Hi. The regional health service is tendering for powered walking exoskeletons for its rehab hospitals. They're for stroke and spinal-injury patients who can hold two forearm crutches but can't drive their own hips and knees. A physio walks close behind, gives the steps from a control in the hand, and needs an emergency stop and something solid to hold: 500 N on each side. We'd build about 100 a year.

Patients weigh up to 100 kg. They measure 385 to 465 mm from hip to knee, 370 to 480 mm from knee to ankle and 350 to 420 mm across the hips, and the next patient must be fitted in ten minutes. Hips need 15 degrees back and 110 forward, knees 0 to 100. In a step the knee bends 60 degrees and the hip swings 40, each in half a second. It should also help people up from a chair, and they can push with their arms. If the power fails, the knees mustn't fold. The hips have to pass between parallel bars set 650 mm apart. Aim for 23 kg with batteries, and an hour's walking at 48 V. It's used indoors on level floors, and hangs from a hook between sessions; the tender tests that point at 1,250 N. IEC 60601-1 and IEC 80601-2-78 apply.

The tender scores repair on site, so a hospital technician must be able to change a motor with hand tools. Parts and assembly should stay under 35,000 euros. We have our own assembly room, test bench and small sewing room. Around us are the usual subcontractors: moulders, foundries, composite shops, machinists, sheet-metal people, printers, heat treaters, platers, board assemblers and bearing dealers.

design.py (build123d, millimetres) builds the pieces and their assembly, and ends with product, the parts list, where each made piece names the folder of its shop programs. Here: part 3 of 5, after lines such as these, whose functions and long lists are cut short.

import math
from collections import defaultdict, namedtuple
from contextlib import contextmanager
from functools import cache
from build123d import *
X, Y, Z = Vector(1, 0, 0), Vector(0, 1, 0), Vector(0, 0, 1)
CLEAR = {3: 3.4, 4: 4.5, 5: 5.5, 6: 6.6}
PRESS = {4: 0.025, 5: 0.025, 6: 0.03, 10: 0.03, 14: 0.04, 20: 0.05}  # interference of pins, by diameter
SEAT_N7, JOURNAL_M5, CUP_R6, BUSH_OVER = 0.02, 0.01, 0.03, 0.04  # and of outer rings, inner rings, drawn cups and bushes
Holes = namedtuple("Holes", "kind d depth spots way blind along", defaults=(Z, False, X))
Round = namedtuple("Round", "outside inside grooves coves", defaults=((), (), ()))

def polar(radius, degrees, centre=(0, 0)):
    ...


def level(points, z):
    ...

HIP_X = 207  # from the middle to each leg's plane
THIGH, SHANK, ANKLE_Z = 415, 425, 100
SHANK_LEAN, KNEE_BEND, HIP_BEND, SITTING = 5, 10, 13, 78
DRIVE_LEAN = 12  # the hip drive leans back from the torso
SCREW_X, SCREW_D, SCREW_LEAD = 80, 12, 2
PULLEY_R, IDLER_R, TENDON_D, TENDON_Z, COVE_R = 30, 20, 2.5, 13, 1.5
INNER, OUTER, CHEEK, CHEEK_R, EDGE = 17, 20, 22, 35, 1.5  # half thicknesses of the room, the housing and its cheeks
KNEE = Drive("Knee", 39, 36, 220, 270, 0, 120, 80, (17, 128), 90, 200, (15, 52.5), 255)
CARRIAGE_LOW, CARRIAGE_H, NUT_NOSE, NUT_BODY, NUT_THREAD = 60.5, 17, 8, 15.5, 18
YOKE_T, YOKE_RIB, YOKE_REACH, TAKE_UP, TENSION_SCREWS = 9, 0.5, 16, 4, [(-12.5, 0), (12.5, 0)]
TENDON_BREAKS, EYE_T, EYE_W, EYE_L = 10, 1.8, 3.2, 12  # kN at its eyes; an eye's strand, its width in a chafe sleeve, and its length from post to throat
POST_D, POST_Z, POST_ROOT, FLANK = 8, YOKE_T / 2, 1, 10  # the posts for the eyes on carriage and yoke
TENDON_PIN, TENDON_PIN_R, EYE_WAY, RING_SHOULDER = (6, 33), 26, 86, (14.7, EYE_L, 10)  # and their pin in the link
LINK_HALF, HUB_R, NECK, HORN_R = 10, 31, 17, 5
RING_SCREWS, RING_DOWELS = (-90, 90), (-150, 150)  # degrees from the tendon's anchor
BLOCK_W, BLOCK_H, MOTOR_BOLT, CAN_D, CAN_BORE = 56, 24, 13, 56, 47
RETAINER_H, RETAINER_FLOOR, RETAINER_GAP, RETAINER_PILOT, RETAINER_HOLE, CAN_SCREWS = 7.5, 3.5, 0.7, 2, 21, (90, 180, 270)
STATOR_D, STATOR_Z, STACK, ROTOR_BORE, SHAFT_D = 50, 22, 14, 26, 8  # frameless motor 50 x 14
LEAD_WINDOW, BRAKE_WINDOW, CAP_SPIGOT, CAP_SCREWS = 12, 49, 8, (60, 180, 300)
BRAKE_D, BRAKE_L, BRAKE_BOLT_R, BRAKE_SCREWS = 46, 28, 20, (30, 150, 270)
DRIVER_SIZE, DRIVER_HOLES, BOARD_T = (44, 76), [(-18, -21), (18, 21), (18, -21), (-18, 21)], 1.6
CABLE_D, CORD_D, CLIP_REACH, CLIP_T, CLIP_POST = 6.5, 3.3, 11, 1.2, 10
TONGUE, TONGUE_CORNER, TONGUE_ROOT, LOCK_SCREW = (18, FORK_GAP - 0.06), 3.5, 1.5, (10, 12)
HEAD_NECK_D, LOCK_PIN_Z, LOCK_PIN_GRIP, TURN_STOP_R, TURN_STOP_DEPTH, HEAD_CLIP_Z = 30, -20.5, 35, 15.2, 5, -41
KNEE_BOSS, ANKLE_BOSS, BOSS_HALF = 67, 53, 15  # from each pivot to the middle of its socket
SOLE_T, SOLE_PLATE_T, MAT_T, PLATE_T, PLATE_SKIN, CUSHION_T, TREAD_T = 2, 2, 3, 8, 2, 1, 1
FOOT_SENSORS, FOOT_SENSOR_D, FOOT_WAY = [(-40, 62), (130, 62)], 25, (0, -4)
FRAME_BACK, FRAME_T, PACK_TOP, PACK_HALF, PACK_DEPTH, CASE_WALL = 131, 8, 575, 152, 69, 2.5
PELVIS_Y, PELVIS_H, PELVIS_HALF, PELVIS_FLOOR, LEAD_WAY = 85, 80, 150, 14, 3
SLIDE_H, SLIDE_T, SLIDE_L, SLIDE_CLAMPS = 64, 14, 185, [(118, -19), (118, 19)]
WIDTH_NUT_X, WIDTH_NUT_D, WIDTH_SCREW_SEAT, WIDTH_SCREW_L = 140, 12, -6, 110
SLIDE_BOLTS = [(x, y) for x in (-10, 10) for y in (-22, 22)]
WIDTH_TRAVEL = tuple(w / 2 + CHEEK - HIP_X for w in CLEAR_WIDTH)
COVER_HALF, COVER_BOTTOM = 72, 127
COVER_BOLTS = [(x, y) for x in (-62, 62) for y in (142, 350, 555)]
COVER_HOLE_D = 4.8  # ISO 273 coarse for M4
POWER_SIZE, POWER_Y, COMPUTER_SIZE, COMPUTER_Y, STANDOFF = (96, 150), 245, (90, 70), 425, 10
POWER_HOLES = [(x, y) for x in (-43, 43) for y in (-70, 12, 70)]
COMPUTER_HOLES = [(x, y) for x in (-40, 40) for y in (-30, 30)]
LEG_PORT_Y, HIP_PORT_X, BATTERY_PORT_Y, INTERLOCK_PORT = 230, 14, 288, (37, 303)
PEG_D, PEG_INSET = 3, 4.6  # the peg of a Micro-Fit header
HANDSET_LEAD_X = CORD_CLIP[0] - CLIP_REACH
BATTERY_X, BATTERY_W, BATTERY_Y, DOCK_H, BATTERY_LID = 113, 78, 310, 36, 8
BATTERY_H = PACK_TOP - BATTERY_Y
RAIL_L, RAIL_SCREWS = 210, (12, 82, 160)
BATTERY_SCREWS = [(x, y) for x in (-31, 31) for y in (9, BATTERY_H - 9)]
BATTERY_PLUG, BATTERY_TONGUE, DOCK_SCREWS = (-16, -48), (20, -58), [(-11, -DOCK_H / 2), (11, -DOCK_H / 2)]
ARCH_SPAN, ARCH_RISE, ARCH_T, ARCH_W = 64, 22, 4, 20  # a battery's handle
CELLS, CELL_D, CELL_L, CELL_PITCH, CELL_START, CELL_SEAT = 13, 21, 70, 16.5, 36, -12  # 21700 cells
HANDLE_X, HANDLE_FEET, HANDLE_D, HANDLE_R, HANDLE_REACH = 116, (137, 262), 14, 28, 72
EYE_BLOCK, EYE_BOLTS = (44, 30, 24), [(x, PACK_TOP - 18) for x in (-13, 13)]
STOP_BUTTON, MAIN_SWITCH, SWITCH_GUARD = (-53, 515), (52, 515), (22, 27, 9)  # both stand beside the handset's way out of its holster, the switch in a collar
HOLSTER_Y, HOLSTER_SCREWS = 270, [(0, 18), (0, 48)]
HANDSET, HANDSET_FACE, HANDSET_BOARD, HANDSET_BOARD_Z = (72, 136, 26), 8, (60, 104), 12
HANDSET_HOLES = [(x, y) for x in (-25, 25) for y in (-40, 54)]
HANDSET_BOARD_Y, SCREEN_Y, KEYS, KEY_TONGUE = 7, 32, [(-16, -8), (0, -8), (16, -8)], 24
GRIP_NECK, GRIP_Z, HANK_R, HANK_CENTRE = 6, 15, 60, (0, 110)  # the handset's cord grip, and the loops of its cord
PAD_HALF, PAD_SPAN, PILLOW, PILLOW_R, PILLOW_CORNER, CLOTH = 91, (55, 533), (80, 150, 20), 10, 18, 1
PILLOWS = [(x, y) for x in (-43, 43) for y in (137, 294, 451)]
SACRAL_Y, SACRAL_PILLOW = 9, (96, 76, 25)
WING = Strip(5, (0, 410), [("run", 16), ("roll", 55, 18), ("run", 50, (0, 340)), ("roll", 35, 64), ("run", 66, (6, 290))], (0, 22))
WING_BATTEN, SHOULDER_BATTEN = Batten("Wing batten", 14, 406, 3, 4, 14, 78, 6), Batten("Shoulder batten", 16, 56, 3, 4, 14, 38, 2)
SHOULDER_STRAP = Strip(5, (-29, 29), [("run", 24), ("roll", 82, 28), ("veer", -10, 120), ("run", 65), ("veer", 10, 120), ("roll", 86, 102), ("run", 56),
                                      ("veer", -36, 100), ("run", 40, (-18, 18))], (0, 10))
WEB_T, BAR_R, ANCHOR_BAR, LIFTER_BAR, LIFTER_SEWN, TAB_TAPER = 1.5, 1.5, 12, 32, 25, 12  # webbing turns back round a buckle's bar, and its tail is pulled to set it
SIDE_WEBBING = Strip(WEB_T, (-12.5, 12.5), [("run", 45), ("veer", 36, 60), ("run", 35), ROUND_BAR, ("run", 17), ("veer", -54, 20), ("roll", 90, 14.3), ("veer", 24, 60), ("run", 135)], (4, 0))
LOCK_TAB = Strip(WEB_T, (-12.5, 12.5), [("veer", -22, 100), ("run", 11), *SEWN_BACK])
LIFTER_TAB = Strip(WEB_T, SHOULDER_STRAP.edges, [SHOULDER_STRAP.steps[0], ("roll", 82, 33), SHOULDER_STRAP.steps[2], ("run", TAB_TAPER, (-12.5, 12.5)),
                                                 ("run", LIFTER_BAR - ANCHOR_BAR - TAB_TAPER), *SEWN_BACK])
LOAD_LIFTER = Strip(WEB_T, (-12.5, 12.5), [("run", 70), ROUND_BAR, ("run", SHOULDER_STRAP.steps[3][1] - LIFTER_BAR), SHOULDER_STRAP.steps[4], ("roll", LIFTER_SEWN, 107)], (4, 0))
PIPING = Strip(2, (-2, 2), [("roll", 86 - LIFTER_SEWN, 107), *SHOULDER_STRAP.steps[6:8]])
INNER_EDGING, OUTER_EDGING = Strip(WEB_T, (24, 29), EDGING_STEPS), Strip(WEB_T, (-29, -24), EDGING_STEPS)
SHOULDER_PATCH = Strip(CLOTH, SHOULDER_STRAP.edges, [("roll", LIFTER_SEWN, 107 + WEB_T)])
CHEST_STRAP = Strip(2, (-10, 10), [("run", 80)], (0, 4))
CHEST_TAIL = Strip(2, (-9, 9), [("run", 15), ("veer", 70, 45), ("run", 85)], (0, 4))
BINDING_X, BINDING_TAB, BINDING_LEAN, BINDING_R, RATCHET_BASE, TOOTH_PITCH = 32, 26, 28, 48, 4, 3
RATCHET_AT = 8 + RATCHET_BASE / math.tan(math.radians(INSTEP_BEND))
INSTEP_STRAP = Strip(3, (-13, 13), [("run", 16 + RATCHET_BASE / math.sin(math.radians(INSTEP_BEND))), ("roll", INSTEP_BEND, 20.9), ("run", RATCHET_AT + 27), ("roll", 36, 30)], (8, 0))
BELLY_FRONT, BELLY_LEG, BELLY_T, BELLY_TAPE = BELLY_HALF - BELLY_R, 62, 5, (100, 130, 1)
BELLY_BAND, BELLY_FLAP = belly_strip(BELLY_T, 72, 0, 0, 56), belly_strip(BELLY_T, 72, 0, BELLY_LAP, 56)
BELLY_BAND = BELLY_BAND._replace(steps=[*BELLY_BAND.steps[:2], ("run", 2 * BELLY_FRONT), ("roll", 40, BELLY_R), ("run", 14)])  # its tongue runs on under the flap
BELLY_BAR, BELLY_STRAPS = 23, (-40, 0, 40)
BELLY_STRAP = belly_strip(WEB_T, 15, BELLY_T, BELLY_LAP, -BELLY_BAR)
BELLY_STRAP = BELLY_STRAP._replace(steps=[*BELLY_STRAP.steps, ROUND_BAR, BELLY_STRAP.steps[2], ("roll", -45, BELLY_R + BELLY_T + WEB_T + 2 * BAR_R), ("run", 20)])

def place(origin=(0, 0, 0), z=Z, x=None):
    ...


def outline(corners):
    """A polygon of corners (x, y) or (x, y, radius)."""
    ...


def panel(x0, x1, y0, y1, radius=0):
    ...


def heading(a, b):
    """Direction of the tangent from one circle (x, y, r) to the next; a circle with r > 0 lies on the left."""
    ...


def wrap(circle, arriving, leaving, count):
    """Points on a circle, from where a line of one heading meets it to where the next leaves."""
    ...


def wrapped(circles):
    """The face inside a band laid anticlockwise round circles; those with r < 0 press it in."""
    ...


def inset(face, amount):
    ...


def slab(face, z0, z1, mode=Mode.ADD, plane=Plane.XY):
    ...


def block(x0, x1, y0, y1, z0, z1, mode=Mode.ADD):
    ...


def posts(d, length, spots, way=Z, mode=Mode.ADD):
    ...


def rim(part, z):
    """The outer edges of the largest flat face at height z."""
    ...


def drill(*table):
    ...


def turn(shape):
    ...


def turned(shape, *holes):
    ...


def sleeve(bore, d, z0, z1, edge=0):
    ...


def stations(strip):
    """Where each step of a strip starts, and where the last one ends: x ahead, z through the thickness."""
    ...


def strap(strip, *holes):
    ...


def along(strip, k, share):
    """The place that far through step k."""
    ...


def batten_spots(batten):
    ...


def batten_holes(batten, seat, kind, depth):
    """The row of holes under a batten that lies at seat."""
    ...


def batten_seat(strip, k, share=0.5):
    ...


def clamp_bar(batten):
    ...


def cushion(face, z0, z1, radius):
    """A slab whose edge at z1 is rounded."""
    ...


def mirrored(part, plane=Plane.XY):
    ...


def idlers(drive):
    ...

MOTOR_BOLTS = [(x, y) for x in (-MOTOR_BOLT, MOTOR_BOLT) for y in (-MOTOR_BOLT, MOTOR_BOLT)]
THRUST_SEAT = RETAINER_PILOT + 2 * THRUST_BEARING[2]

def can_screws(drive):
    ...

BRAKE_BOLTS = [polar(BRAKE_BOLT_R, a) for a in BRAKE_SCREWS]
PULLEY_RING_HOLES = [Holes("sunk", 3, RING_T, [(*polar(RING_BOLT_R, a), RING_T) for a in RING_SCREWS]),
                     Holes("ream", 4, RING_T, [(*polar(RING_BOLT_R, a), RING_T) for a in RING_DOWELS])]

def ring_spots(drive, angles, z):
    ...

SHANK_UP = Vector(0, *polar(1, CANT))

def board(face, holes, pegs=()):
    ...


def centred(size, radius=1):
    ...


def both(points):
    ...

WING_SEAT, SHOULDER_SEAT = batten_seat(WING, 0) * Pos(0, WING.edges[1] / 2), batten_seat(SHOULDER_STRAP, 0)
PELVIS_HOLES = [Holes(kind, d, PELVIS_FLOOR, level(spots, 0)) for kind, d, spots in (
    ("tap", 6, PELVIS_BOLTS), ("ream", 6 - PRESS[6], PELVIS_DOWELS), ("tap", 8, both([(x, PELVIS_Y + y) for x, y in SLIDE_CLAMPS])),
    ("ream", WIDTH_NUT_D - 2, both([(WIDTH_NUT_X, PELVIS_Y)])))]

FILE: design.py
def make_pelvis_block():
    back, guide = -PELVIS_FLOOR - SLIDE_T, SLIDE_H / 2 + 0.05
    with BuildPart() as piece:
        slab(panel(-PELVIS_HALF, PELVIS_HALF, PELVIS_Y - PELVIS_H / 2, PELVIS_Y + PELVIS_H / 2, 5), back, 0)
        block(-PELVIS_HALF, PELVIS_HALF, PELVIS_Y - guide, PELVIS_Y + guide, back, -PELVIS_FLOOR, Mode.SUBTRACT)  # guide for the slides
        block(-24, 24, 0, 2 * PELVIS_Y, back, LEAD_WAY - PELVIS_FLOOR, Mode.SUBTRACT)  # way for the hips' leads
        for x0, x1, y0, y1 in ((30, 63, -33, 33), (81, 109, -33, 33), (130, 146, 12, 35), (130, 146, -35, -12)):
            slab(panel(x0, x1, PELVIS_Y + y0, PELVIS_Y + y1, 7), -10, 0, Mode.SUBTRACT)
            slab(panel(-x1, -x0, PELVIS_Y + y0, PELVIS_Y + y1, 7), -10, 0, Mode.SUBTRACT)
        drill(*PELVIS_HOLES)
    return piece.part


WIDTH_SCREW_Z, WIDTH_KEEPER = SLIDE_T / 2, (WIDTH_SCREW_SEAT + 8, 5.2)  # a dowel behind the screw's head keeps it in
WIDTH_SLIDE_HOLES = [Holes("spot", 11, 6.5, level(SLIDE_BOLTS, SLIDE_T)), Holes("drill", CLEAR[6], SLIDE_T, level(SLIDE_BOLTS, SLIDE_T)), Holes("ream", 4 - PRESS[4], SLIDE_T, [(*WIDTH_KEEPER, SLIDE_T)]),
                     Holes("spot", 10.3, OUTER - WIDTH_SCREW_SEAT, [(OUTER, 0, WIDTH_SCREW_Z)], X), Holes("drill", 6.2, OUTER + 22, [(OUTER, 0, WIDTH_SCREW_Z)], X)]
WIDTH_NUT = Round([(9, -10), (WIDTH_NUT_D - 2.04, -9.5), (WIDTH_NUT_D - 2.04, 0), (WIDTH_NUT_D, 0), (WIDTH_NUT_D, SLIDE_T - 1), (WIDTH_NUT_D - 1, SLIDE_T - 0.5)])
WIDTH_NUT_HOLES = [Holes("tap", 6, WIDTH_NUT_D, [(WIDTH_NUT_D / 2, 0, WIDTH_SCREW_Z)], X)]


def make_width_nut():
    return turned(WIDTH_NUT, *WIDTH_NUT_HOLES)


def slide_outline():
    return panel(OUTER - SLIDE_L, OUTER, -SLIDE_H / 2, SLIDE_H / 2, 6)


def make_width_slide():
    """x runs outward from the leg's plane. A key turns the lead screw in the middle slot; the ends of the other two stop on the clamp screws."""
    inner, outer = (-HIP_X - travel for travel in WIDTH_TRAVEL[::-1])
    with BuildPart() as piece:
        slab(slide_outline(), 0, SLIDE_T)
        chamfer(rim(piece, SLIDE_T), 2)
        slab(panel(WIDTH_NUT_X + inner - 8, -21, -6.3, 6.3, 3.9), 0, SLIDE_T, Mode.SUBTRACT)
        for x, y in SLIDE_CLAMPS:
            slab(panel(x + inner - 4, x + outer + 4, y - 4.3, y + 4.3, 3.9), 0, SLIDE_T, Mode.SUBTRACT)
        slab(panel(OUTER - SLIDE_L + 5, SLIDE_CLAMPS[0][0] + inner - 10, -26, 26, 6.5), 3, SLIDE_T, Mode.SUBTRACT)
        drill(*WIDTH_SLIDE_HOLES)
    return piece.part


EYE_BLOCK_HOLES = [Holes("tap", 6, 14, level(EYE_BOLTS, 0), Z, True), Holes("tap", 8, 16, [(0, PACK_TOP, -EYE_BLOCK[2] / 2)], Y, True)]


def make_eye_block():
    with BuildPart() as piece:
        slab(panel(-EYE_BLOCK[0] / 2, EYE_BLOCK[0] / 2, PACK_TOP - EYE_BLOCK[1], PACK_TOP, 2), -EYE_BLOCK[2], 0)
        drill(*EYE_BLOCK_HOLES)
    return piece.part


HANDLE_SPAN, HANDLE_THREAD = HANDLE_FEET[1] - HANDLE_FEET[0], 14
GRIP_D, GRIP_L = 22, HANDLE_SPAN - 2 * HANDLE_R
HANDLE_HOLES = [Holes("tap", 6, HANDLE_THREAD, [(0, 0, 0), (HANDLE_SPAN, 0, 0)], -Z, True)]


def make_handle():
    with BuildPart() as piece:
        with BuildLine(Plane.XZ):
            FilletPolyline((0, 0), (0, HANDLE_REACH), (HANDLE_SPAN, HANDLE_REACH), (HANDLE_SPAN, 0), radius=HANDLE_R)
        with BuildSketch():
            Circle(HANDLE_D / 2)
        sweep()
        drill(*HANDLE_HOLES)
    return piece.part


def make_handle_grip():
    return turned(sleeve(HANDLE_D, GRIP_D, -GRIP_L / 2, GRIP_L / 2))

def make_backpack_cover():
    face, floor = panel(-COVER_HALF, COVER_HALF, COVER_BOTTOM, PACK_TOP, 12), CASE_WALL - PACK_DEPTH
    holster = [(x, HOLSTER_Y + y) for x, y in HOLSTER_SCREWS]
    with BuildPart() as piece:
        add(cushion(face, 0, -PACK_DEPTH, 8))
        posts(SWITCH_GUARD[1], SWITCH_GUARD[2] + 1, [(*MAIN_SWITCH, 1 - PACK_DEPTH)], -Z)
        posts(SWITCH_GUARD[0], SWITCH_GUARD[2], [(*MAIN_SWITCH, -PACK_DEPTH)], -Z, Mode.SUBTRACT)
        add(cushion(inset(face, CASE_WALL), 0, floor, 5.5), mode=Mode.SUBTRACT)
        posts(13, PACK_DEPTH - 2, level(COVER_BOLTS, 0), -Z)
        posts(9, 8, level(holster, floor))
        drill(Holes("spot", 9, PACK_DEPTH - 4, level(COVER_BOLTS, -PACK_DEPTH), -Z), Holes("drill", COVER_HOLE_D, 5, level(COVER_BOLTS, 0)),
              Holes("drill", 2.3, 9.5, level(holster, -PACK_DEPTH), -Z), Holes("drill", 16.2, 4, level([STOP_BUTTON, MAIN_SWITCH], -PACK_DEPTH), -Z))
        block(-EYE_BLOCK[0] / 2 - 0.4, EYE_BLOCK[0] / 2 + 0.4, PACK_TOP - 5, PACK_TOP, -EYE_BLOCK[2] - 0.4, 0, Mode.SUBTRACT)
        for y, width, depth in ((LEG_PORT_Y, 9, 20), (BATTERY_PORT_Y, 16, 54)):  # notches for cables
            slab(panel(y - width / 2, y + width / 2, -depth, 10, 4), -PACK_HALF, PACK_HALF, Mode.SUBTRACT, Plane.YZ)
        for x, depth in ((-HIP_PORT_X, 20), (HIP_PORT_X, 20), (HANDSET_LEAD_X, 50)):
            slab(panel(x - 4.5, x + 4.5, -depth, 10, 4), -COVER_BOTTOM - 4, -COVER_BOTTOM, Mode.SUBTRACT, Plane.XZ)
        with BuildSketch(Plane.XY.offset(-PACK_DEPTH)):  # vents
            with Locations((0, 195)):
                with GridLocations(44, 8, 2, 7):
                    SlotOverall(34, 3)
        extrude(amount=CASE_WALL, mode=Mode.SUBTRACT)
    return piece.part


RAIL_HOLES = [Holes("sunk", 4, 7, [(0, y, -7) for y in RAIL_SCREWS], -Z)]


def make_battery_rail():
    with BuildPart() as piece:
        for half, z in ((6, -3.5), (10, -7)):  # neck and head, both pointed
            slab(outline([(-half, 0), (half, 0), (half, RAIL_L - 9), (half - 3, RAIL_L), (3 - half, RAIL_L), (-half, RAIL_L - 9)]), z, z + 3.5)
        drill(*RAIL_HOLES)
    return piece.part


PLUG_SIZE, LATCH_Y = (22, 10), -11


def battery_face():
    return panel(-BATTERY_W / 2, BATTERY_W / 2, 0, BATTERY_H, 7)


def plug_window(y0, y1, wall=0, mode=Mode.SUBTRACT, play=0.5):
    """Plug and socket are bonded into the same corner of their windows."""
    (x, z), (w, h) = BATTERY_PLUG, PLUG_SIZE
    block(x - w / 2 - wall, x + w / 2 + wall + play, y0, y1, z - h / 2 - wall, z + h / 2 + wall + play, mode)


def make_battery_case():
    back, (x, z) = BATTERY_LID - PACK_DEPTH, BATTERY_TONGUE
    with BuildPart() as piece:
        slab(battery_face(), back, -0.3)
        slab(inset(battery_face(), CASE_WALL), back, -0.3 - CASE_WALL, Mode.SUBTRACT)
        block(-13, 13, 1, BATTERY_H - 1, CELL_SEAT, -1)  # spine with the slot for the rail
        block(-16, 16, 1, 14, CELL_SEAT - 1, -1)
        for half, z0, z1 in ((6.3, -4, 0), (10.3, -7.4, -3.2)):
            block(-half, half, 0, RAIL_L + 2, z0, z1, Mode.SUBTRACT)
            loft([Plane.XZ * panel(-half - 3, half + 3, z0 - 2.5, z1 + 1.5), Plane.XZ.offset(-10) * panel(-half, half, z0, z1)], mode=Mode.SUBTRACT)  # its flared mouth
        arch = [panel(-ARCH_SPAN / 2 - t, ARCH_SPAN / 2 + t, BATTERY_H - 40, BATTERY_H + ARCH_RISE + t, 20 + t) for t in (ARCH_T, 0)]
        slab((arch[0] - arch[1] - inset(battery_face(), 1)).face(), (-PACK_DEPTH - ARCH_W) / 2, (ARCH_W - PACK_DEPTH) / 2)
        posts(12, 12, level(BATTERY_SCREWS, back))
        slab(outline([(x - 9, 1), (x - 9, -19, 5), (x + 9, -19, 5), (x + 9, 1)]), z - 3, z + 3)  # tongue for the latch pin
        drill(Holes("drill", 2.3, 10, level(BATTERY_SCREWS, back), -Z), Holes("drill", 6.8, 6, [(x, LATCH_Y, z + 3)]))
        plug_window(0, 15, 2.5, Mode.ADD)
        plug_window(0, 16)
    return piece.part


def make_battery_lid():
    seam = BATTERY_LID - PACK_DEPTH
    with BuildPart() as piece:
        add(cushion(battery_face(), seam, -PACK_DEPTH, 6))
        add(cushion(inset(battery_face(), CASE_WALL), seam, CASE_WALL - PACK_DEPTH, 3.5), mode=Mode.SUBTRACT)
        posts(12, BATTERY_LID - 2, level(BATTERY_SCREWS, seam), -Z)
        drill(Holes("spot", 6.2, 3.5, level(BATTERY_SCREWS, -PACK_DEPTH), -Z), Holes("drill", 3.2, BATTERY_LID, level(BATTERY_SCREWS, seam)))
        with BuildSketch(Plane.XY.offset(-PACK_DEPTH)):  # finger grip
            with Locations((0, BATTERY_H - 45)):
                with GridLocations(0, 8, 1, 5):
                    SlotOverall(44, 4)
        extrude(amount=0.8, mode=Mode.SUBTRACT)
    return piece.part


def battery_dock(side):
    """The shelf under a battery, open toward the backpack's cover."""
    half, (x, z) = BATTERY_W / 2, BATTERY_TONGUE
    with BuildPart() as piece:
        add(cushion(panel(-half, half, -DOCK_H, 0, 7), 0, -PACK_DEPTH, 6))
        block(-side * half, side * (half - 5), 3 - DOCK_H, -3, 5 - PACK_DEPTH, -10, Mode.SUBTRACT)
        block(x - 12, x + 12, -18, -1, z - 7, z + 7)  # pocket for the tongue
        block(x - 5.5, x + 5.5, LATCH_Y - 5.5, -1, z, LOCK_PIN_GRIP - 0.4 - PACK_DEPTH)  # the latch pin's ball springs out behind it
        block(x - 9.4, x + 9.4, -20, 0, z - 3.4, z + 3.4, Mode.SUBTRACT)
        plug_window(-8, 0, 2.5, Mode.ADD)
        plug_window(-8, 0)
        drill(Holes("drill", 6.2, LOCK_PIN_GRIP, [(x, LATCH_Y, -PACK_DEPTH)], -Z), Holes("drill", 5, 10, level(DOCK_SCREWS, 0)))
    return piece.part


def make_battery_dock_left():
    return battery_dock(1)


def make_battery_dock_right():
    return battery_dock(-1)


# The therapist's controller and its holster: z away from the backpack.
def make_holster():
    half, depth = HANDSET[0] / 2 + 0.3, HANDSET[2] + 5.3
    with BuildPart() as piece:
        add(cushion(panel(-half - 3, half + 3, -3, 58, 5), 0, depth + 3, 3))
        block(-half, half, 0, 60, 5, depth, Mode.SUBTRACT)
        slab(outline([(-7, -5), (7, -5), (7, 22, 4), (27, 34, 6), (27, 60), (-27, 60), (-27, 34, 6), (-7, 22, 4)]), 5, depth + 3, Mode.SUBTRACT)
        drill(Holes("spot", 6.2, 2.7, level(HOLSTER_SCREWS, 5)), Holes("drill", 3.2, 5, level(HOLSTER_SCREWS, 5)))
    return piece.part


HANDSET_SEAM = HANDSET[2] - HANDSET_FACE


def make_controller_case():
    face = centred(HANDSET, 14)
    with BuildPart() as piece:
        add(cushion(face, HANDSET_SEAM, 0, 8))
        add(cushion(inset(face, 2), HANDSET_SEAM, 2, 6), mode=Mode.SUBTRACT)
        posts(9, HANDSET_BOARD_Z - 1, level(HANDSET_HOLES, 1))
        drill(Holes("spot", 6.2, 8, level(HANDSET_HOLES, 0), -Z), Holes("drill", 3.2, HANDSET_BOARD_Z, level(HANDSET_HOLES, 0), -Z))
        slab(panel(-GRIP_NECK / 2, GRIP_NECK / 2, GRIP_Z - GRIP_NECK / 2, 30, GRIP_NECK / 2 - 0.1), HANDSET[1] / 2 - 4, HANDSET[1] / 2, Mode.SUBTRACT, Plane.XZ)
    return piece.part


def make_controller_face():
    face, top, board_top = centred(HANDSET, 14), HANDSET[2], HANDSET_BOARD_Z + BOARD_T
    with BuildPart() as piece:
        add(cushion(face, HANDSET_SEAM, top, 5))
        add(cushion(inset(face, 2), HANDSET_SEAM, top - 2, 3), mode=Mode.SUBTRACT)
        posts(7, top - 1 - board_top, level(HANDSET_HOLES, board_top))
        drill(Holes("drill", 2.3, 9, level(HANDSET_HOLES, board_top), -Z))
        slab(panel(-18, 18, SCREEN_Y - 11, SCREEN_Y + 11, 1.5), top - 2, top, Mode.SUBTRACT)
        for x, y in KEYS:  # each key is a tongue of the face, with a peg over its switch
            slab(panel(x - 6.5, x + 6.5, y - KEY_TONGUE, y + 6.5, 1.5) - panel(x - 5.5, x + 5.5, y - KEY_TONGUE - 6, y + 5.5, 1), top - 2, top, Mode.SUBTRACT)
        posts(9, 1.2, level(KEYS, top))
        posts(3, top - 2 - board_top - 5.6, level(KEYS, top - 2), -Z)
    return piece.part


def make_controller_board():
    w, h = HANDSET_BOARD
    return board(panel(-w / 2, w / 2, HANDSET_BOARD_Y - h / 2, HANDSET_BOARD_Y + h / 2, 1), HANDSET_HOLES)


def make_power_board():
    return board(centred(POWER_SIZE), POWER_HOLES, both([(POWER_SIZE[0] / 2 - PEG_INSET, LEG_PORT_Y - POWER_Y), (HIP_PORT_X, PEG_INSET - POWER_SIZE[1] / 2)]))


def make_computer_board():
    return board(centred(COMPUTER_SIZE), COMPUTER_HOLES)


# ================================================================ pads and harness
def pillow(size, grow=0):
    return cushion(centred((size[0] + 2 * grow, size[1] + 2 * grow), PILLOW_CORNER + grow), 0, size[2] + grow, PILLOW_R + grow)


def make_pad_foam():
    return pillow(PILLOW)


def make_sacral_foam():
    return pillow(SACRAL_PILLOW)


def quilt(hem, size, spots):
    """Cloth drawn over foam pillows, with a flat hem round them."""
    with BuildPart() as piece:
        slab(hem, 0, CLOTH)
        with Locations(*spots):
            add(pillow(size, CLOTH))
            add(pillow(size), mode=Mode.SUBTRACT)
    return piece.part


def make_back_pad():
    return quilt(panel(-PAD_HALF, PAD_HALF, *PAD_SPAN), PILLOW, PILLOWS)


def make_sacral_pad():
    return quilt(centred((SACRAL_PILLOW[0] + 14, SACRAL_PILLOW[1] + 14), 0), SACRAL_PILLOW, [(0, 0)])


HIP_PAD_T = 8


def make_hip_pad():
    with BuildPart() as piece:
        slab(outline([(-30, -48, 22), (48, -48, 16), (48, 36, 16), (-30, 36, 28)]), 0, HIP_PAD_T)
    return piece.part


WING_HOLES = [batten_holes(WING_BATTEN, WING_SEAT, "drill", WING.thickness)]
SHOULDER_STRAP_HOLES = [batten_holes(SHOULDER_BATTEN, SHOULDER_SEAT, "drill", SHOULDER_STRAP.thickness)]
LIFTER_TAB_HOLES = [batten_holes(SHOULDER_BATTEN, batten_seat(LIFTER_TAB, 0), "drill", WEB_T)]


def make_wing_left():
    return strap(WING, *WING_HOLES)


def make_wing_right():
    return mirrored(make_wing_left(), Plane.XZ)


def make_wing_batten():
    return clamp_bar(WING_BATTEN)


def make_belly_band():
    return strap(BELLY_BAND)


def make_belly_flap():
    return strap(BELLY_FLAP)


def make_belly_strap():
    return strap(BELLY_STRAP)


def make_pull_loop():  # on the tail of a belly strap
    with BuildPart() as piece:
        slab(outline([(0, -15), (46, -15, 12), (46, 15, 12), (0, 15)]) - panel(20, 41, -10, 10, 7), 0, 2)
    return piece.part


def make_shoulder_strap_left():
    return strap(SHOULDER_STRAP, *SHOULDER_STRAP_HOLES)


def make_shoulder_strap_right():
    return mirrored(make_shoulder_strap_left(), Plane.XZ)


def make_shoulder_batten():
    return clamp_bar(SHOULDER_BATTEN)


def make_load_lifter_left():
    return strap(LOAD_LIFTER)


def make_load_lifter_right():
    return mirrored(make_load_lifter_left(), Plane.XZ)


def make_lifter_tab_left():
    return strap(LIFTER_TAB, *LIFTER_TAB_HOLES)


def make_lifter_tab_right():
    return mirrored(make_lifter_tab_left(), Plane.XZ)


def make_lock_tab_left():
    return strap(LOCK_TAB)


def make_lock_tab_right():
    return mirrored(make_lock_tab_left(), Plane.XZ)


def make_piping_left():
    return strap(PIPING)


def make_piping_right():
    return mirrored(strap(PIPING), Plane.XZ)


def make_inner_edging_left():
    return strap(INNER_EDGING)


def make_inner_edging_right():
    return mirrored(strap(INNER_EDGING), Plane.XZ)


def make_outer_edging_left():
    return strap(OUTER_EDGING)


def make_outer_edging_right():
    return mirrored(strap(OUTER_EDGING), Plane.XZ)


def make_shoulder_patch():
    return strap(SHOULDER_PATCH)


def make_side_webbing_left():
    return strap(SIDE_WEBBING)


def make_side_webbing_right():
    return mirrored(strap(SIDE_WEBBING), Plane.XZ)


def make_chest_strap():
    return strap(CHEST_STRAP)


def make_chest_tail():
    return strap(CHEST_TAIL)


# ================================================================ bought parts
HEADS = {"ISO4762": {3: (5.5, 3, 2.5), 4: (7, 4, 3), 5: (8.5, 5, 4), 6: (10, 6, 5), 8: (13, 8, 6)},
         "ISO7380": {3: (5.7, 1.65, 2), 4: (7.6, 2.2, 2.5), 5: (9.5, 2.75, 3), 6: (10.5, 3.3, 4)},
         "ISO10642": {3: (6.72, 1.86, 2), 4: (8.96, 2.48, 2.5), 5: (11.2, 3.1, 3), 6: (13.44, 3.72, 4)},
         "ISO4026": {4: (4, 0, 2)}, "TAPPING": {2.9: (5.5, 2.4, 2)}}  # head diameter, height and key
SCREW_NAMES = {"ISO4762": "Cap screw M", "ISO7380": "Button screw M", "ISO10642": "Sunk screw M", "ISO4026": "Set screw M", "TAPPING": "Tapping screw "}


def screw(standard, d, length):
    head, height, key = HEADS[standard][d]
    tip = [(0.76 * d, -length), (d, 0.12 * d - length)]
    dome = [(d, 0), (head, 0), (head, 0.15 * height), (0.85 * head, 0.55 * height, height), (1.25 * key, height)]
    top = {"ISO4762": [(d, 0), (head, 0), (head, 0.9 * height), (0.9 * head, height)], "ISO10642": [(d, -height), (head, 0)], "ISO4026": [(d, 0)]}.get(standard, dome)
    with BuildPart() as piece:
        turn(Round(tip + top))
        with BuildSketch(Plane.XY.offset(top[-1][1])):
            RegularPolygon(key / 2, 6, major_radius=False)
        extrude(amount=-0.55 * key, mode=Mode.SUBTRACT)
    return piece.part


def dowel(d, length):
    return turned(sleeve(0, d, 0, length, 0.1 * d))


def ring(bearing, outer):
    bore, d, width = bearing
    seam = bore + 0.32 * (d - bore)
    return turned(sleeve(seam + 0.4, d, 0, width, 0.3) if outer else sleeve(bore, seam, 0, width))


SHAFT_FLAT = 3.5


def shaft_end(drive):
    return drive.can - CAP_SPIGOT - 2 if drive is KNEE else STATOR_Z + STACK + 1


def ball_thread(drive):
    return drive.base + 14 - drive.top - BLOCK_H, -THRUST_SEAT


def ball_screw(drive):  # its ends are machined to order
    (low, high), foot, end = ball_thread(drive), drive.under + 0.5 - drive.top - BLOCK_H, shaft_end(drive)
    with BuildPart() as piece:
        turn(Round([(7, foot), (8, foot + 0.5), (8, low), (SCREW_D, low), (SCREW_D, high), (10, high), (10, 7), (SHAFT_D, 7), (SHAFT_D, end - 0.5), (7, end)]))
        block(SHAFT_FLAT, 5, -5, 5, 8, end, Mode.SUBTRACT)
    return piece.part


def make_ball_nut():
    with BuildPart() as piece:
        turn(Round([(17, -NUT_NOSE), (NUT_THREAD, 0.5 - NUT_NOSE), (NUT_THREAD, 0), (20, 0), (20, NUT_BODY - 0.5), (19, NUT_BODY)],
                   [(SCREW_D, -NUT_NOSE), (SCREW_D, NUT_BODY - 1), (16, NUT_BODY - 1), (16, NUT_BODY)]))
        for side in (-1, 1):  # spanner flats
            block(side * 9, side * 11, -10, 10, NUT_BODY - 9, NUT_BODY, Mode.SUBTRACT)
    return piece.part


def tendon_eye(post, width):  # wound into each end of a tendon, and served
    with BuildPart() as piece:
        slab(wrapped([(0, 0, post / 2 + EYE_T), (EYE_L, 0, TENDON_D / 2)]) - wrapped([(0, 0, post / 2), (EYE_L - 3, 0, 0.3)]), -width / 2, width / 2)
    return piece.part


def make_stator():
    with BuildPart() as piece:
        turn(sleeve(35, STATOR_D, 0, STACK))
        with PolarLocations(18.2, 18):
            Box(2, 1.4, 2 * STACK, mode=Mode.SUBTRACT)
    return piece.part


def make_upper_winding():
    return turned(sleeve(36, 46, STACK, STACK + 4, 1))


def make_lower_winding():  # with the Hall sensors' board and the block that the leads leave
    with BuildPart() as piece:
        turn(sleeve(36, 45, -6, 0, 1))
        block(17, 21, -6, 6, LEAD_WINDOW - STATOR_Z - 4, -5)
    return piece.part


def make_rotor():
    with BuildPart() as piece:
        turn(sleeve(ROTOR_BORE, 33.8, 0, STACK))
        with PolarLocations(16.9, 20):
            Box(3, 0.8, 2 * STACK, mode=Mode.SUBTRACT)
    return piece.part


def make_brake_body():  # flange, spacers, armature and coil
    with BuildPart() as piece:
        turn(sleeve(14, BRAKE_D, 0, 3))
        turn(sleeve(14, BRAKE_D, 7.1, BRAKE_L, 0.5))
        posts(5, 5, level(BRAKE_BOLTS, 2.5))
        drill(Holes("drill", 3.2, BRAKE_L, level(BRAKE_BOLTS, BRAKE_L)))
    return piece.part


def make_brake_disc():
    with BuildPart() as piece:
        turn(Round([(33, 3.05), (33, 7.05), (13, 7.05), (13, 12)], [(SHAFT_D + 0.04, 3.05), (SHAFT_D + 0.04, 12)]))
        block(SHAFT_FLAT + 0.02, 4.5, -2.5, 2.5, 3.05, 12)
    return piece.part


def thin_nut(d, flats, height):
    with BuildPart() as piece:
        with BuildSketch():
            RegularPolygon(flats / 2, 6, major_radius=False)
        extrude(amount=height)
        add(turned(sleeve(d, flats + 3, 0, height, 1.5)), mode=Mode.INTERSECT)
    return piece.part


def flanged_bush(bore, d, length, flange):
    return turned(Round([(d + BUSH_OVER, -length), (d + BUSH_OVER, -1), (flange, -1), (flange, 0)], [(bore, -length), (bore, -1), (bore + 2, 0)]))


def make_abduction_screw():  # its tip is a flattened ball, which swivels to lie flat on the knuckle's tongue
    d, length = LOCK_SCREW
    with BuildPart() as piece:
        turn(Round([(4.5, 0), (6.5, 1.2), (d - 2, 1.2), (d, 2.2), (d, length - 0.6), (d - 1.2, length)]))
        with BuildSketch(Plane.XY.offset(length)):
            RegularPolygon(2.5, 6, major_radius=False)
        extrude(amount=-4, mode=Mode.SUBTRACT)
    return piece.part


def make_lock_pin():
    tip = -LOCK_PIN_GRIP - 7
    return turned(Round([(5, tip), (6, tip + 0.5), (6, 0), (9, 0), (9, 3), (15, 5), (15, 8, 1.5), (10, 8)]))


def p_clip(d):
    r = d / 2 + CLIP_T
    with BuildPart() as piece:
        posts(2 * r, 10, [(0, -5, r)], Y)
        block(0.5, CLIP_REACH + 5, -5, 5, 0, 2 * CLIP_T)
        posts(d, 10, [(0, -5, r)], Y, Mode.SUBTRACT)
        drill(Holes("drill", 4.4, 3, [(CLIP_REACH, 0, 2 * CLIP_T)]))
    return piece.part


def eye(d, length, collar, ring_d, wire):
    with BuildPart() as piece:
        turn(Round([(d - 1, -length), (d, 0.5 - length), (d, 0), (collar, 0), (collar, 2.7), (0.6 * wire, 0.75 * wire)]))
        with Locations(Location((0, 0, ring_d / 2 + 0.5), (90, 0, 0))):
            Torus(ring_d / 2 - wire / 2, wire / 2)
    return piece.part


def cell_centre(k):
    return CELL_START + k * CELL_PITCH, CELL_SEAT - CELL_D / 2 - 13.2 * (k % 2)


def make_cell_block():  # cells between two holders, with the protection board behind them
    with BuildPart() as piece:
        posts(CELL_D, CELL_L, [(-CELL_L / 2, *cell_centre(k)) for k in range(CELLS)], X)
        for side in (-1, 1):
            block(side * (CELL_L / 2 - 3), side * (BATTERY_W / 2 - CASE_WALL - 0.4), CELL_START - 12, cell_centre(CELLS - 1)[0] + 12, -48, CELL_SEAT + 1)
        block(-CELL_L / 2, CELL_L / 2, 75, 175, -54, -47)
    return piece.part


SHROUD, SOCKET_TOP, INTERLOCK_X, INTERLOCK_PITCH = 7, 16, 7.8, 3
CONTACTS = [(BATTERY_PLUG[0] + x, 0, BATTERY_PLUG[1]) for x in (-4, 4)]
INTERLOCK = [(BATTERY_PLUG[0] + INTERLOCK_X, 0, BATTERY_PLUG[1] + side * INTERLOCK_PITCH / 2) for side in (-1, 1)]


def make_battery_plug():  # in the dock: sunk in a shroud, two power pins, which are dead until a pack bridges the two short ones
    with BuildPart() as piece:
        plug_window(-9, 0, 0, Mode.ADD, 0)
        plug_window(0, SHROUD, -0.5, Mode.ADD, 0)
        plug_window(0, SHROUD, -1.5, Mode.SUBTRACT, 0)
        posts(3.5, SHROUD - 1.5, CONTACTS, Y)
        posts(0.8, SHROUD / 2, INTERLOCK, Y)
    return piece.part


def make_battery_socket():  # in the pack: the live contacts lie deep in its nose, which is itself recessed
    with BuildPart() as piece:
        plug_window(SHROUD + 0.5, SOCKET_TOP, 0, Mode.ADD, 0)
        plug_window(0.5, SHROUD + 0.5, -1.8, Mode.ADD, 0)
        posts(3.5, SHROUD, CONTACTS, Y, Mode.SUBTRACT)
        posts(0.8, SHROUD, INTERLOCK, Y, Mode.SUBTRACT)
    return piece.part


def make_cord_grip():  # its neck is trapped in the handset's wall
    return turned(Round([(9, -4), (9, -2), (GRIP_NECK, -2), (GRIP_NECK, 0), (9, 0), (9, 2), (7, 2), (5, 14)], [(CORD_D, -4), (CORD_D, 14)]))


def make_foot_sensor():  # with its load button
    return turned(Round([(FOOT_SENSOR_D, 0), (FOOT_SENSOR_D, MAT_T - 0.6), (8, MAT_T - 0.6), (8, MAT_T)]))


SWITCH_DEPTH = 24


def switch_body(collar):
    return turned(Round([(15, -SWITCH_DEPTH), (15, -9.5), (16, -9.5), (16, 0), (20, 0), (20, collar, 1.2), (13, collar)]))


def make_stop_head():
    return turned(Round([(13, 5), (13, 13), (30, 13, 1.5), (30, 27, 7), (10, 27)]))


def make_screen():
    with BuildPart() as piece:
        block(-21, 21, -17, 17, 6, 7.4)
        block(-20, 20, -13, 13, 7.4, 10)
        for y in (-15, 15):  # pin header and spacer
            block(-5, 5, y - 1.3, y + 1.3, 0, 6)
    return piece.part


def make_buckle_socket():
    with BuildPart() as piece:
        add(cushion(panel(-24, 3, -13, 13, 3), 0, 7.5, 1.5))
        with BuildSketch():
            with Locations((-8, -16), (-8, 16)):
                Circle(7)
        extrude(amount=8, mode=Mode.SUBTRACT)
        block(-21, -18, -10.5, 10.5, 0, 8, Mode.SUBTRACT)
    return piece.part


def ladder(x0, x1, half, height):
    """A moulded frame with two slots for webbing."""
    with BuildPart() as piece:
        add(cushion(panel(x0, x1, -half, half, 3), 0, height, 1.5))
        with Locations(((x0 + x1) / 2, 0, 0)):
            with GridLocations(0.4 * (x1 - x0), 0, 2, 1):
                Box(0.22 * (x1 - x0), 2 * half - 5, 3 * height, mode=Mode.SUBTRACT)
    return piece.part


BUCKLE_H = 8.5


def adjuster(back, lip, half, bars=(0,)):
    """Two cheeks with round bars between them, and the lip that pinches the webbing's tail; x runs from the bar along the tail."""
    with BuildPart() as piece:
        add(cushion(panel(-back, lip, -half - 2.5, half + 2.5, 2), 0, BUCKLE_H, 1))
        block(-back, lip - 6, -half, half, 0, BUCKLE_H, Mode.SUBTRACT)
        block(0, lip, -half, half, 0, 2 * (WEB_T + BAR_R), Mode.SUBTRACT)
        posts(2 * BAR_R, 2 * half, [(x, -half, WEB_T + BAR_R) for x in bars], Y)
    return piece.part


def make_ladder_lock():
    return adjuster(ANCHOR_BAR + 4, 14, 13, (0, -ANCHOR_BAR))


def make_belly_buckle():
    with BuildPart() as piece:
        add(cushion(panel(4 - BELLY_BAR, 7.5, -18, 18, 2), 0, BUCKLE_H, 1))
        add(place(X * -BELLY_BAR, Z, -X) * adjuster(7.5, 11, 15.5))
        block(-15.2, 8, -16.6, 16.6, 1.4, 6.6, Mode.SUBTRACT)
        for side in (-1, 1):  # windows for the prongs
            slab(panel(-15, 1, *sorted((side * 13, side * 24)), 2), 0, BUCKLE_H, Mode.SUBTRACT)
    return piece.part


def make_belly_buckle_plug():
    with BuildPart() as piece:
        add(cushion(panel(7.6, BELLY_BAR - 4, -18, 18, 2), 0, BUCKLE_H, 1))
        add(Pos(BELLY_BAR, 0, 0) * adjuster(7.5, 11, 15.5))
        for side in (-1, 1):
            slab(outline([(x, side * y) for x, y in ((8, 13), (8, 15), (0.9, 15), (0.9, 18), (-8, 18), (-14, 14.5), (-14, 13))]), 1.6, 6.4)
        block(-12, 8, -2, 2, 1.6, 6.4)
    return piece.part


def make_belly_tape():
    with BuildPart() as piece:
        slab(centred(BELLY_TAPE, 6), 0, BELLY_TAPE[2])
    return piece.part


def tooth(where, half, mode):
    slab(outline([(0, 0), (2.4, 1.2), (2.4, -0.5), (0, -0.5)]), -half, half, mode, Plane(where * Plane.XZ.location))


def make_instep_strap():
    with BuildPart() as piece:
        add(strap(INSTEP_STRAP, Holes("drill", CLEAR[5], INSTEP_STRAP.thickness, [(8, 0, INSTEP_STRAP.thickness)])))
        for where in [stations(INSTEP_STRAP)[2] * Pos(RATCHET_AT + n * TOOTH_PITCH, 0, 0) for n in range(-3, 9)] + [
                along(INSTEP_STRAP, k, (n + 0.1) / count) for k, count in ((1, 8), (3, 7)) for n in range(count - (k == 3))]:
            tooth(where, 10.5, Mode.SUBTRACT)
    return piece.part


def make_ratchet_buckle():
    crest = RATCHET_BASE + INSTEP_STRAP.thickness
    with BuildPart() as piece:
        slab(outline([(-8, 0), (26, 0), (26, 13, 3), (6, 17, 8), (-22, 12, 1), (-22, 9, 1), (-8, 10)]), -16, 16, plane=Plane.XZ)
        block(-9, 27, -13.3, 13.3, RATCHET_BASE, crest + 0.3, Mode.SUBTRACT)
        block(10, 22, -10, 10, 12, 18, Mode.SUBTRACT)
        tooth(Pos(4 * TOOTH_PITCH, 0, crest) * Rot(180, 0, 0), 10, Mode.ADD)
        posts(4, RATCHET_BASE, [(0, 0, 0)], mode=Mode.SUBTRACT)
    return piece.part


def make_sleeve_nut():
    return turned(Round([(5.4, -2.8), (5.4, 0), (11, 0), (11, 1.2), (8, 2.4)], [(4, -2.8), (4, 1.6), (0, 1.6), (0, 2.4)]))


CRUTCH_TIP, CRUTCH_GRIP, CRUTCH_ARM, CRUTCH_BEND = 19, 935, 220, 12


def make_crutch():
    """z up the shaft from the middle of its rounded tip, x along the grip."""
    arm = Plane((0, 0, CRUTCH_GRIP), x_dir=Y, z_dir=Z.rotate(Axis.Y, -CRUTCH_BEND))
    with BuildPart() as piece:
        Sphere(CRUTCH_TIP, arc_size2=0, align=None)
        turn(Round([(2 * CRUTCH_TIP, 0), (2 * CRUTCH_TIP, 8), (26, 42), (19, 42), (19, 400), (28, 400), (28, 430), (22, 430), (22, CRUTCH_GRIP - 40), (28, CRUTCH_GRIP - 40), (28, CRUTCH_GRIP + 20, 4),
                    (10, CRUTCH_GRIP + 20)]))
        add(place((0, 0, CRUTCH_GRIP), X) * turned(Round([(24, 0), (24, 20), (32, 24), (34, 70, 200), (30, 112), (38, 116), (38, 126, 5), (20, 126)])))
        posts(21, CRUTCH_ARM + 15, [arm.origin], arm.z_dir)
        with BuildSketch(arm.offset(CRUTCH_ARM - 22)):
            with Locations((0, -56)):
                Circle(49)
                Circle(45, mode=Mode.SUBTRACT)
        extrude(amount=44)
        drill(Holes("spot", 6, 2, [(-11, 0, z) for z in range(460, 700, 25)], -X))
    return piece.part


def make_standoff():
    with BuildPart() as piece:
        with BuildSketch():
            RegularPolygon(2.75, 6, major_radius=False)
        extrude(amount=STANDOFF)
        posts(3, 6, [(0, 0, 0)], -Z)
        posts(3, 7, [(0, 0, STANDOFF)], -Z, Mode.SUBTRACT)
    return piece.part


# ================================================================ putting it together
class Frame(namedtuple("Frame", "place flip")):
    """A place on one side of the robot. flip mirrors points and ways, so that both sides are built alike."""

    def local(self, v):
        return Vector(*(a * b for a, b in zip(Vector(v), self.flip)))

    def point(self, p=(0, 0, 0)):
        return (self.place * Pos(self.local(p))).position

    def way(self, v):
        return self.point(v) - self.point()

    def spin(self, axis):
        return self.way(axis) * self.hand

    def at(self, origin=(0, 0, 0), z=Z, x=None):
        x = (X if abs(z.X) < 0.01 else Z.cross(z)) if x is None else x
        return place(self.point(origin), self.way(z), self.way(x))

    def placed(self, where):
        return self.at(where.position, Plane(where).z_dir, Plane(where).x_dir)

    def sub(self, origin, z=Z, x=X):
        return Frame(self.at(origin, z, x), (1, self.hand, 1))

    def moved(self, origin=(0, 0, 0), degrees=0):
        return Frame(self.place * Pos(self.local(origin)) * Rot(0, 0, degrees), self.flip)

    @property
    def hand(self):
        return math.prod(self.flip)


Leg = namedtuple("Leg", "side sign ankle ankle_link knee_link knee hip_link hip")
TELESCOPE = SHANK - KNEE_BOSS - ANKLE_BOSS

def leg_frames(side, sign):
    ankle = Frame(place((sign * (HIP_X - TELESCOPE * SHANK_UP.Z), 0, ANKLE_Z), -X, -Y), (1, 1, -sign))
    lower = ankle.moved(degrees=-SHANK_LEAN)
    upper = lower.moved(Y * (KNEE_BOSS + ANKLE_BOSS) + SHANK_UP * TELESCOPE)
    knee = upper.moved(degrees=KNEE_BEND)
    thigh = Frame(knee.place * Pos(0, THIGH, 0) * Rot(0, 180, 0), (1, 1, sign))
    return Leg(side, sign, ankle, lower, upper, knee, thigh, thigh.moved(degrees=HIP_BEND - DRIVE_LEAN))


LEGS = [leg_frames("left", 1), leg_frames("right", -1)]
TORSO = Frame(LEGS[0].hip_link.moved(degrees=HIP_BEND).at((FRAME_BACK, 0, -HIP_X), -X, Z), (1, 1, 1))
HOLSTER = TORSO.sub((0, HOLSTER_Y, -PACK_DEPTH), -Z, -X)
CONTROLLER = HOLSTER.moved((0, HANDSET[1] / 2, 5))
CRUTCHES = [((476, -162, CRUTCH_TIP), (345, -160, 960), -112), ((-443, -283, CRUTCH_TIP), (-395, -90, 925), -77)]  # tip, where the shaft aims, and the grip's bearing

places, bodies = defaultdict(list), defaultdict(list)
order, joins, joints, couples, stops, springs, tendons = [], [], [], [], [], [], []
steps, named = [order], {}


def half(leg):
    return Frame(TORSO.place, (leg.sign, 1, 1))


def put(piece, where, body, way=None, travel=60, **joined):
    """One more copy. It comes in from that way, or with the copy before it; joined gives, for each kind of join, the copies that it is joined to."""
    places[piece].append(where)
    name = f"{piece}-{len(places[piece])}"
    bodies[body].append(name)
    if way is None:
        steps[-1][-1]["put"].append(name)
    elif isinstance(way, dict):
        steps[-1].append({"put": [name], **way})
    else:
        steps[-1].append({"put": [name], "from": way, "travel": travel})
    joins.extend([name, other, kind] for kind, others in joined.items() for other in ([others] if isinstance(others, str) else others))
    return name


def put_all(piece, frame, spots, body, way=Z, travel=45, **joined):
    return [put(piece, frame.at(spot, way), body, None if k else frame.way(way), travel, **joined) for k, spot in enumerate(spots)]


def fasten(standard, d, length, frame, spots, body, way=Z):
    return put_all(f"{SCREW_NAMES[standard]}{d}x{length}", frame, spots, body, way, length + 8)


@contextmanager
def group(name, way, travel=60):
    steps.append([])
    yield
    inner = steps.pop()
    steps[-1] += [{"group": name, "steps": inner}, {"put": ["@" + name], **(way if isinstance(way, dict) else {"from": way, "travel": travel})}]


def joint(name, kind, on, moves, at, axis, **more):
    joints.append({"name": name, "type": kind, "on": on, "moves": moves, "at": at, "axis": axis, **more})


def seated(side):
    """A leg is set to its wearer in the sitting position, with no weight on its foot."""
    return {f"{side} hip": SITTING, f"{side} knee": SITTING}


def raised(side):
    """The hip's locks are set standing, with that foot off the floor."""
    return {f"{side} hip": 40, f"{side} knee": 60}


def stop(name, value, *between):
    stops.append({"joint": name, "at": value, "between": between})


def fit_bearing(name, frame, origin, way, outer, inner, seat, shaft=()):
    """Both rings, from origin toward the side that they come from. Gives the inner one."""
    put(f"{name} outer ring", frame.at(origin, way), outer, frame.way(way), 40, press=seat)
    return put(f"{name} inner ring", frame.at(origin, way), inner, press=shaft)


def fit_clip(key, frame, spot, way, across, body, post=CLIP_POST, piece="Cable clip", d=CABLE_D):
    """A P-clip whose screw stands at spot; the cable lies toward across."""
    if post:
        put("Clip post", frame.at(spot, way), body, frame.way(way), 30)
    seat = Vector(spot) + way * post
    clip = frame.sub(seat + across * CLIP_REACH, way, -across)
    named[key] = {"by": put(piece, clip.place, body, frame.way(way), 30), "at": clip.point(Z * (CLIP_T + d / 2)), "along": clip.way(Y)}
    fasten("ISO7380", 4, 20 if post else 8, frame, [seat + way * 2 * CLIP_T], body, way)


def fit_batten(batten, seat, body):
    frame = Frame(seat, (1, 1, 1))
    put(batten.name, seat, body, frame.way(Z), 8)
    fasten("ISO10642", batten.screw, batten.screw_length, frame, level(batten_spots(batten), batten.thickness), body)


def motor_frame(drive, frame):
    return frame.sub((SCREW_X, drive.top + BLOCK_H, 0), Y, Z)


def build_motor(drive, frame, name, body):
    motor, spindle = motor_frame(drive, frame), f"{name} screw"
    up, seat = motor.way(Z), motor.at(Z * STATOR_Z)
    put("Bearing retainer", motor.place, body, up, 100)
    fasten("ISO4762", 4, 35, motor, level(MOTOR_BOLTS, RETAINER_FLOOR), body)
    with group(f"{name} rotor", up, 100):
        hub = put("Rotor hub", motor.place, spindle, up)
        rotor = put("Rotor", seat, spindle, up, glue=hub)
    fasten("ISO4026", 4, 6, motor, [(SHAFT_FLAT + 6, 0, LEAD_WINDOW)], spindle, X)
    with group(f"{name} can", up, 100):
        can = named[name, "can"] = put(f"{drive.name} motor can", motor.place, body, up)
        named[name, "motor"] = [put("Stator", seat, body, up, 100, glue=can), rotor]
        put("Upper winding", seat, body)
        named[name, "winding"] = put("Lower winding", seat, body)
    with group(f"{name} cap", up, 50):
        put("Brake cap" if drive is KNEE else "Motor cap", motor.at(Z * drive.can), body, up)
        if drive is KNEE:
            brake = Frame(motor.place * Pos(0, 0, drive.can - CAP_SPIGOT) * Rot(0, 180, 0), (1, 1, 1))
            named[name, "brake"] = put("Brake body", brake.place, body, -up)
            put("Brake disc", brake.place * Rot(0, 0, 180), spindle)
            fasten("ISO4762", 3, 35, brake, level(BRAKE_BOLTS, BRAKE_L), body)
    for spot, way in can_screws(drive):
        fasten("ISO10642", 3, 10, motor, [spot], body, way)


def reeve(drive, frame, link, height, body, slider, output):
    """On each side one tendon runs from the carriage over two idlers to the link's pin, and another from there under the third idler to the tensioner."""
    lower, upper, back = idlers(drive)
    anchor = link.way(polar(1, drive.anchor))
    angle, bay = (math.degrees(math.atan2(y, x)) for x, y in ((anchor.dot(frame.way(X)), anchor.dot(frame.way(Y))), RING_SHOULDER[:2]))
    throat = POST_Z + EYE_L
    for z in (-TENDON_Z, TENDON_Z):
        for start, wheels in ((height + throat, [(*upper, IDLER_R), (*back, -IDLER_R), (0, 0, PULLEY_R)]), (height - TAKE_UP - throat, [(*lower, -IDLER_R), (0, 0, -PULLEY_R)])):
            course, sense = [(SCREW_X, start, 0), *wheels], math.copysign(1, wheels[-1][2])
            headings = [heading(a, b) for a, b in zip(course, wheels)] + [angle + sense * (90 - bay)]
            through = [[slider, frame.point((SCREW_X, start, z)), frame.way(polar(1, headings[0]))]]
            for wheel, arriving, leaving in zip(wheels, headings, headings[1:]):
                through += [[body, frame.point((x, y, z)), frame.way(Vector(wheel[1] - y, x - wheel[0]) / wheel[2])] for x, y in wrap(wheel, arriving, leaving, 5)]
            through[-1][0], way = output, drive.anchor - sense * EYE_WAY
            through.append([output, link.point((*polar(EYE_L, way, polar(TENDON_PIN_R, drive.anchor)), z)), link.way(polar(-1, way))])
            tendons.append({"d": TENDON_D, "finish": "grey fabric", "through": through})


def build_link(drive, side, frame, link, output):
    """It goes in with four tendons on its pin, whose other ends are still free."""
    out = frame.way(Z)
    with group(f"{side} {drive.name.lower()} link", out, 70):
        arm = put(f"{drive.name} link {side}", link.place, output, out)
        pin = put("Pivot pin", link.at(), output, out, press=arm)
        holder = put("Magnet holder", link.at(), output, out, glue=pin)
        put("Pivot magnet", link.at(Z * (OUTER - 3)), output, out, glue=holder)
        put_all("Dowel 4x30", link, ring_spots(drive, RING_DOWELS, -15), output, press=arm)
        put("Tendon pin", link.at(polar(TENDON_PIN_R, drive.anchor)), output, out, press=arm)
        for way in (Z, -Z):
            face = link.sub(way * LINK_HALF, way, Vector(polar(1, drive.anchor)))
            put("Pulley ring", face.place, output, face.way(Z))
            fasten("ISO10642", 3, 12, face, PULLEY_RING_HOLES[0].spots, output)
            for sign in (-1, 1):
                put("Tendon eye", face.at((TENDON_PIN_R, 0, EYE_W + sign * EYE_W / 2), Z, Vector(polar(1, sign * EYE_WAY))), output, face.way(Z), 12)
            put("Thrust washer", face.place, output, face.way(Z))
    return arm
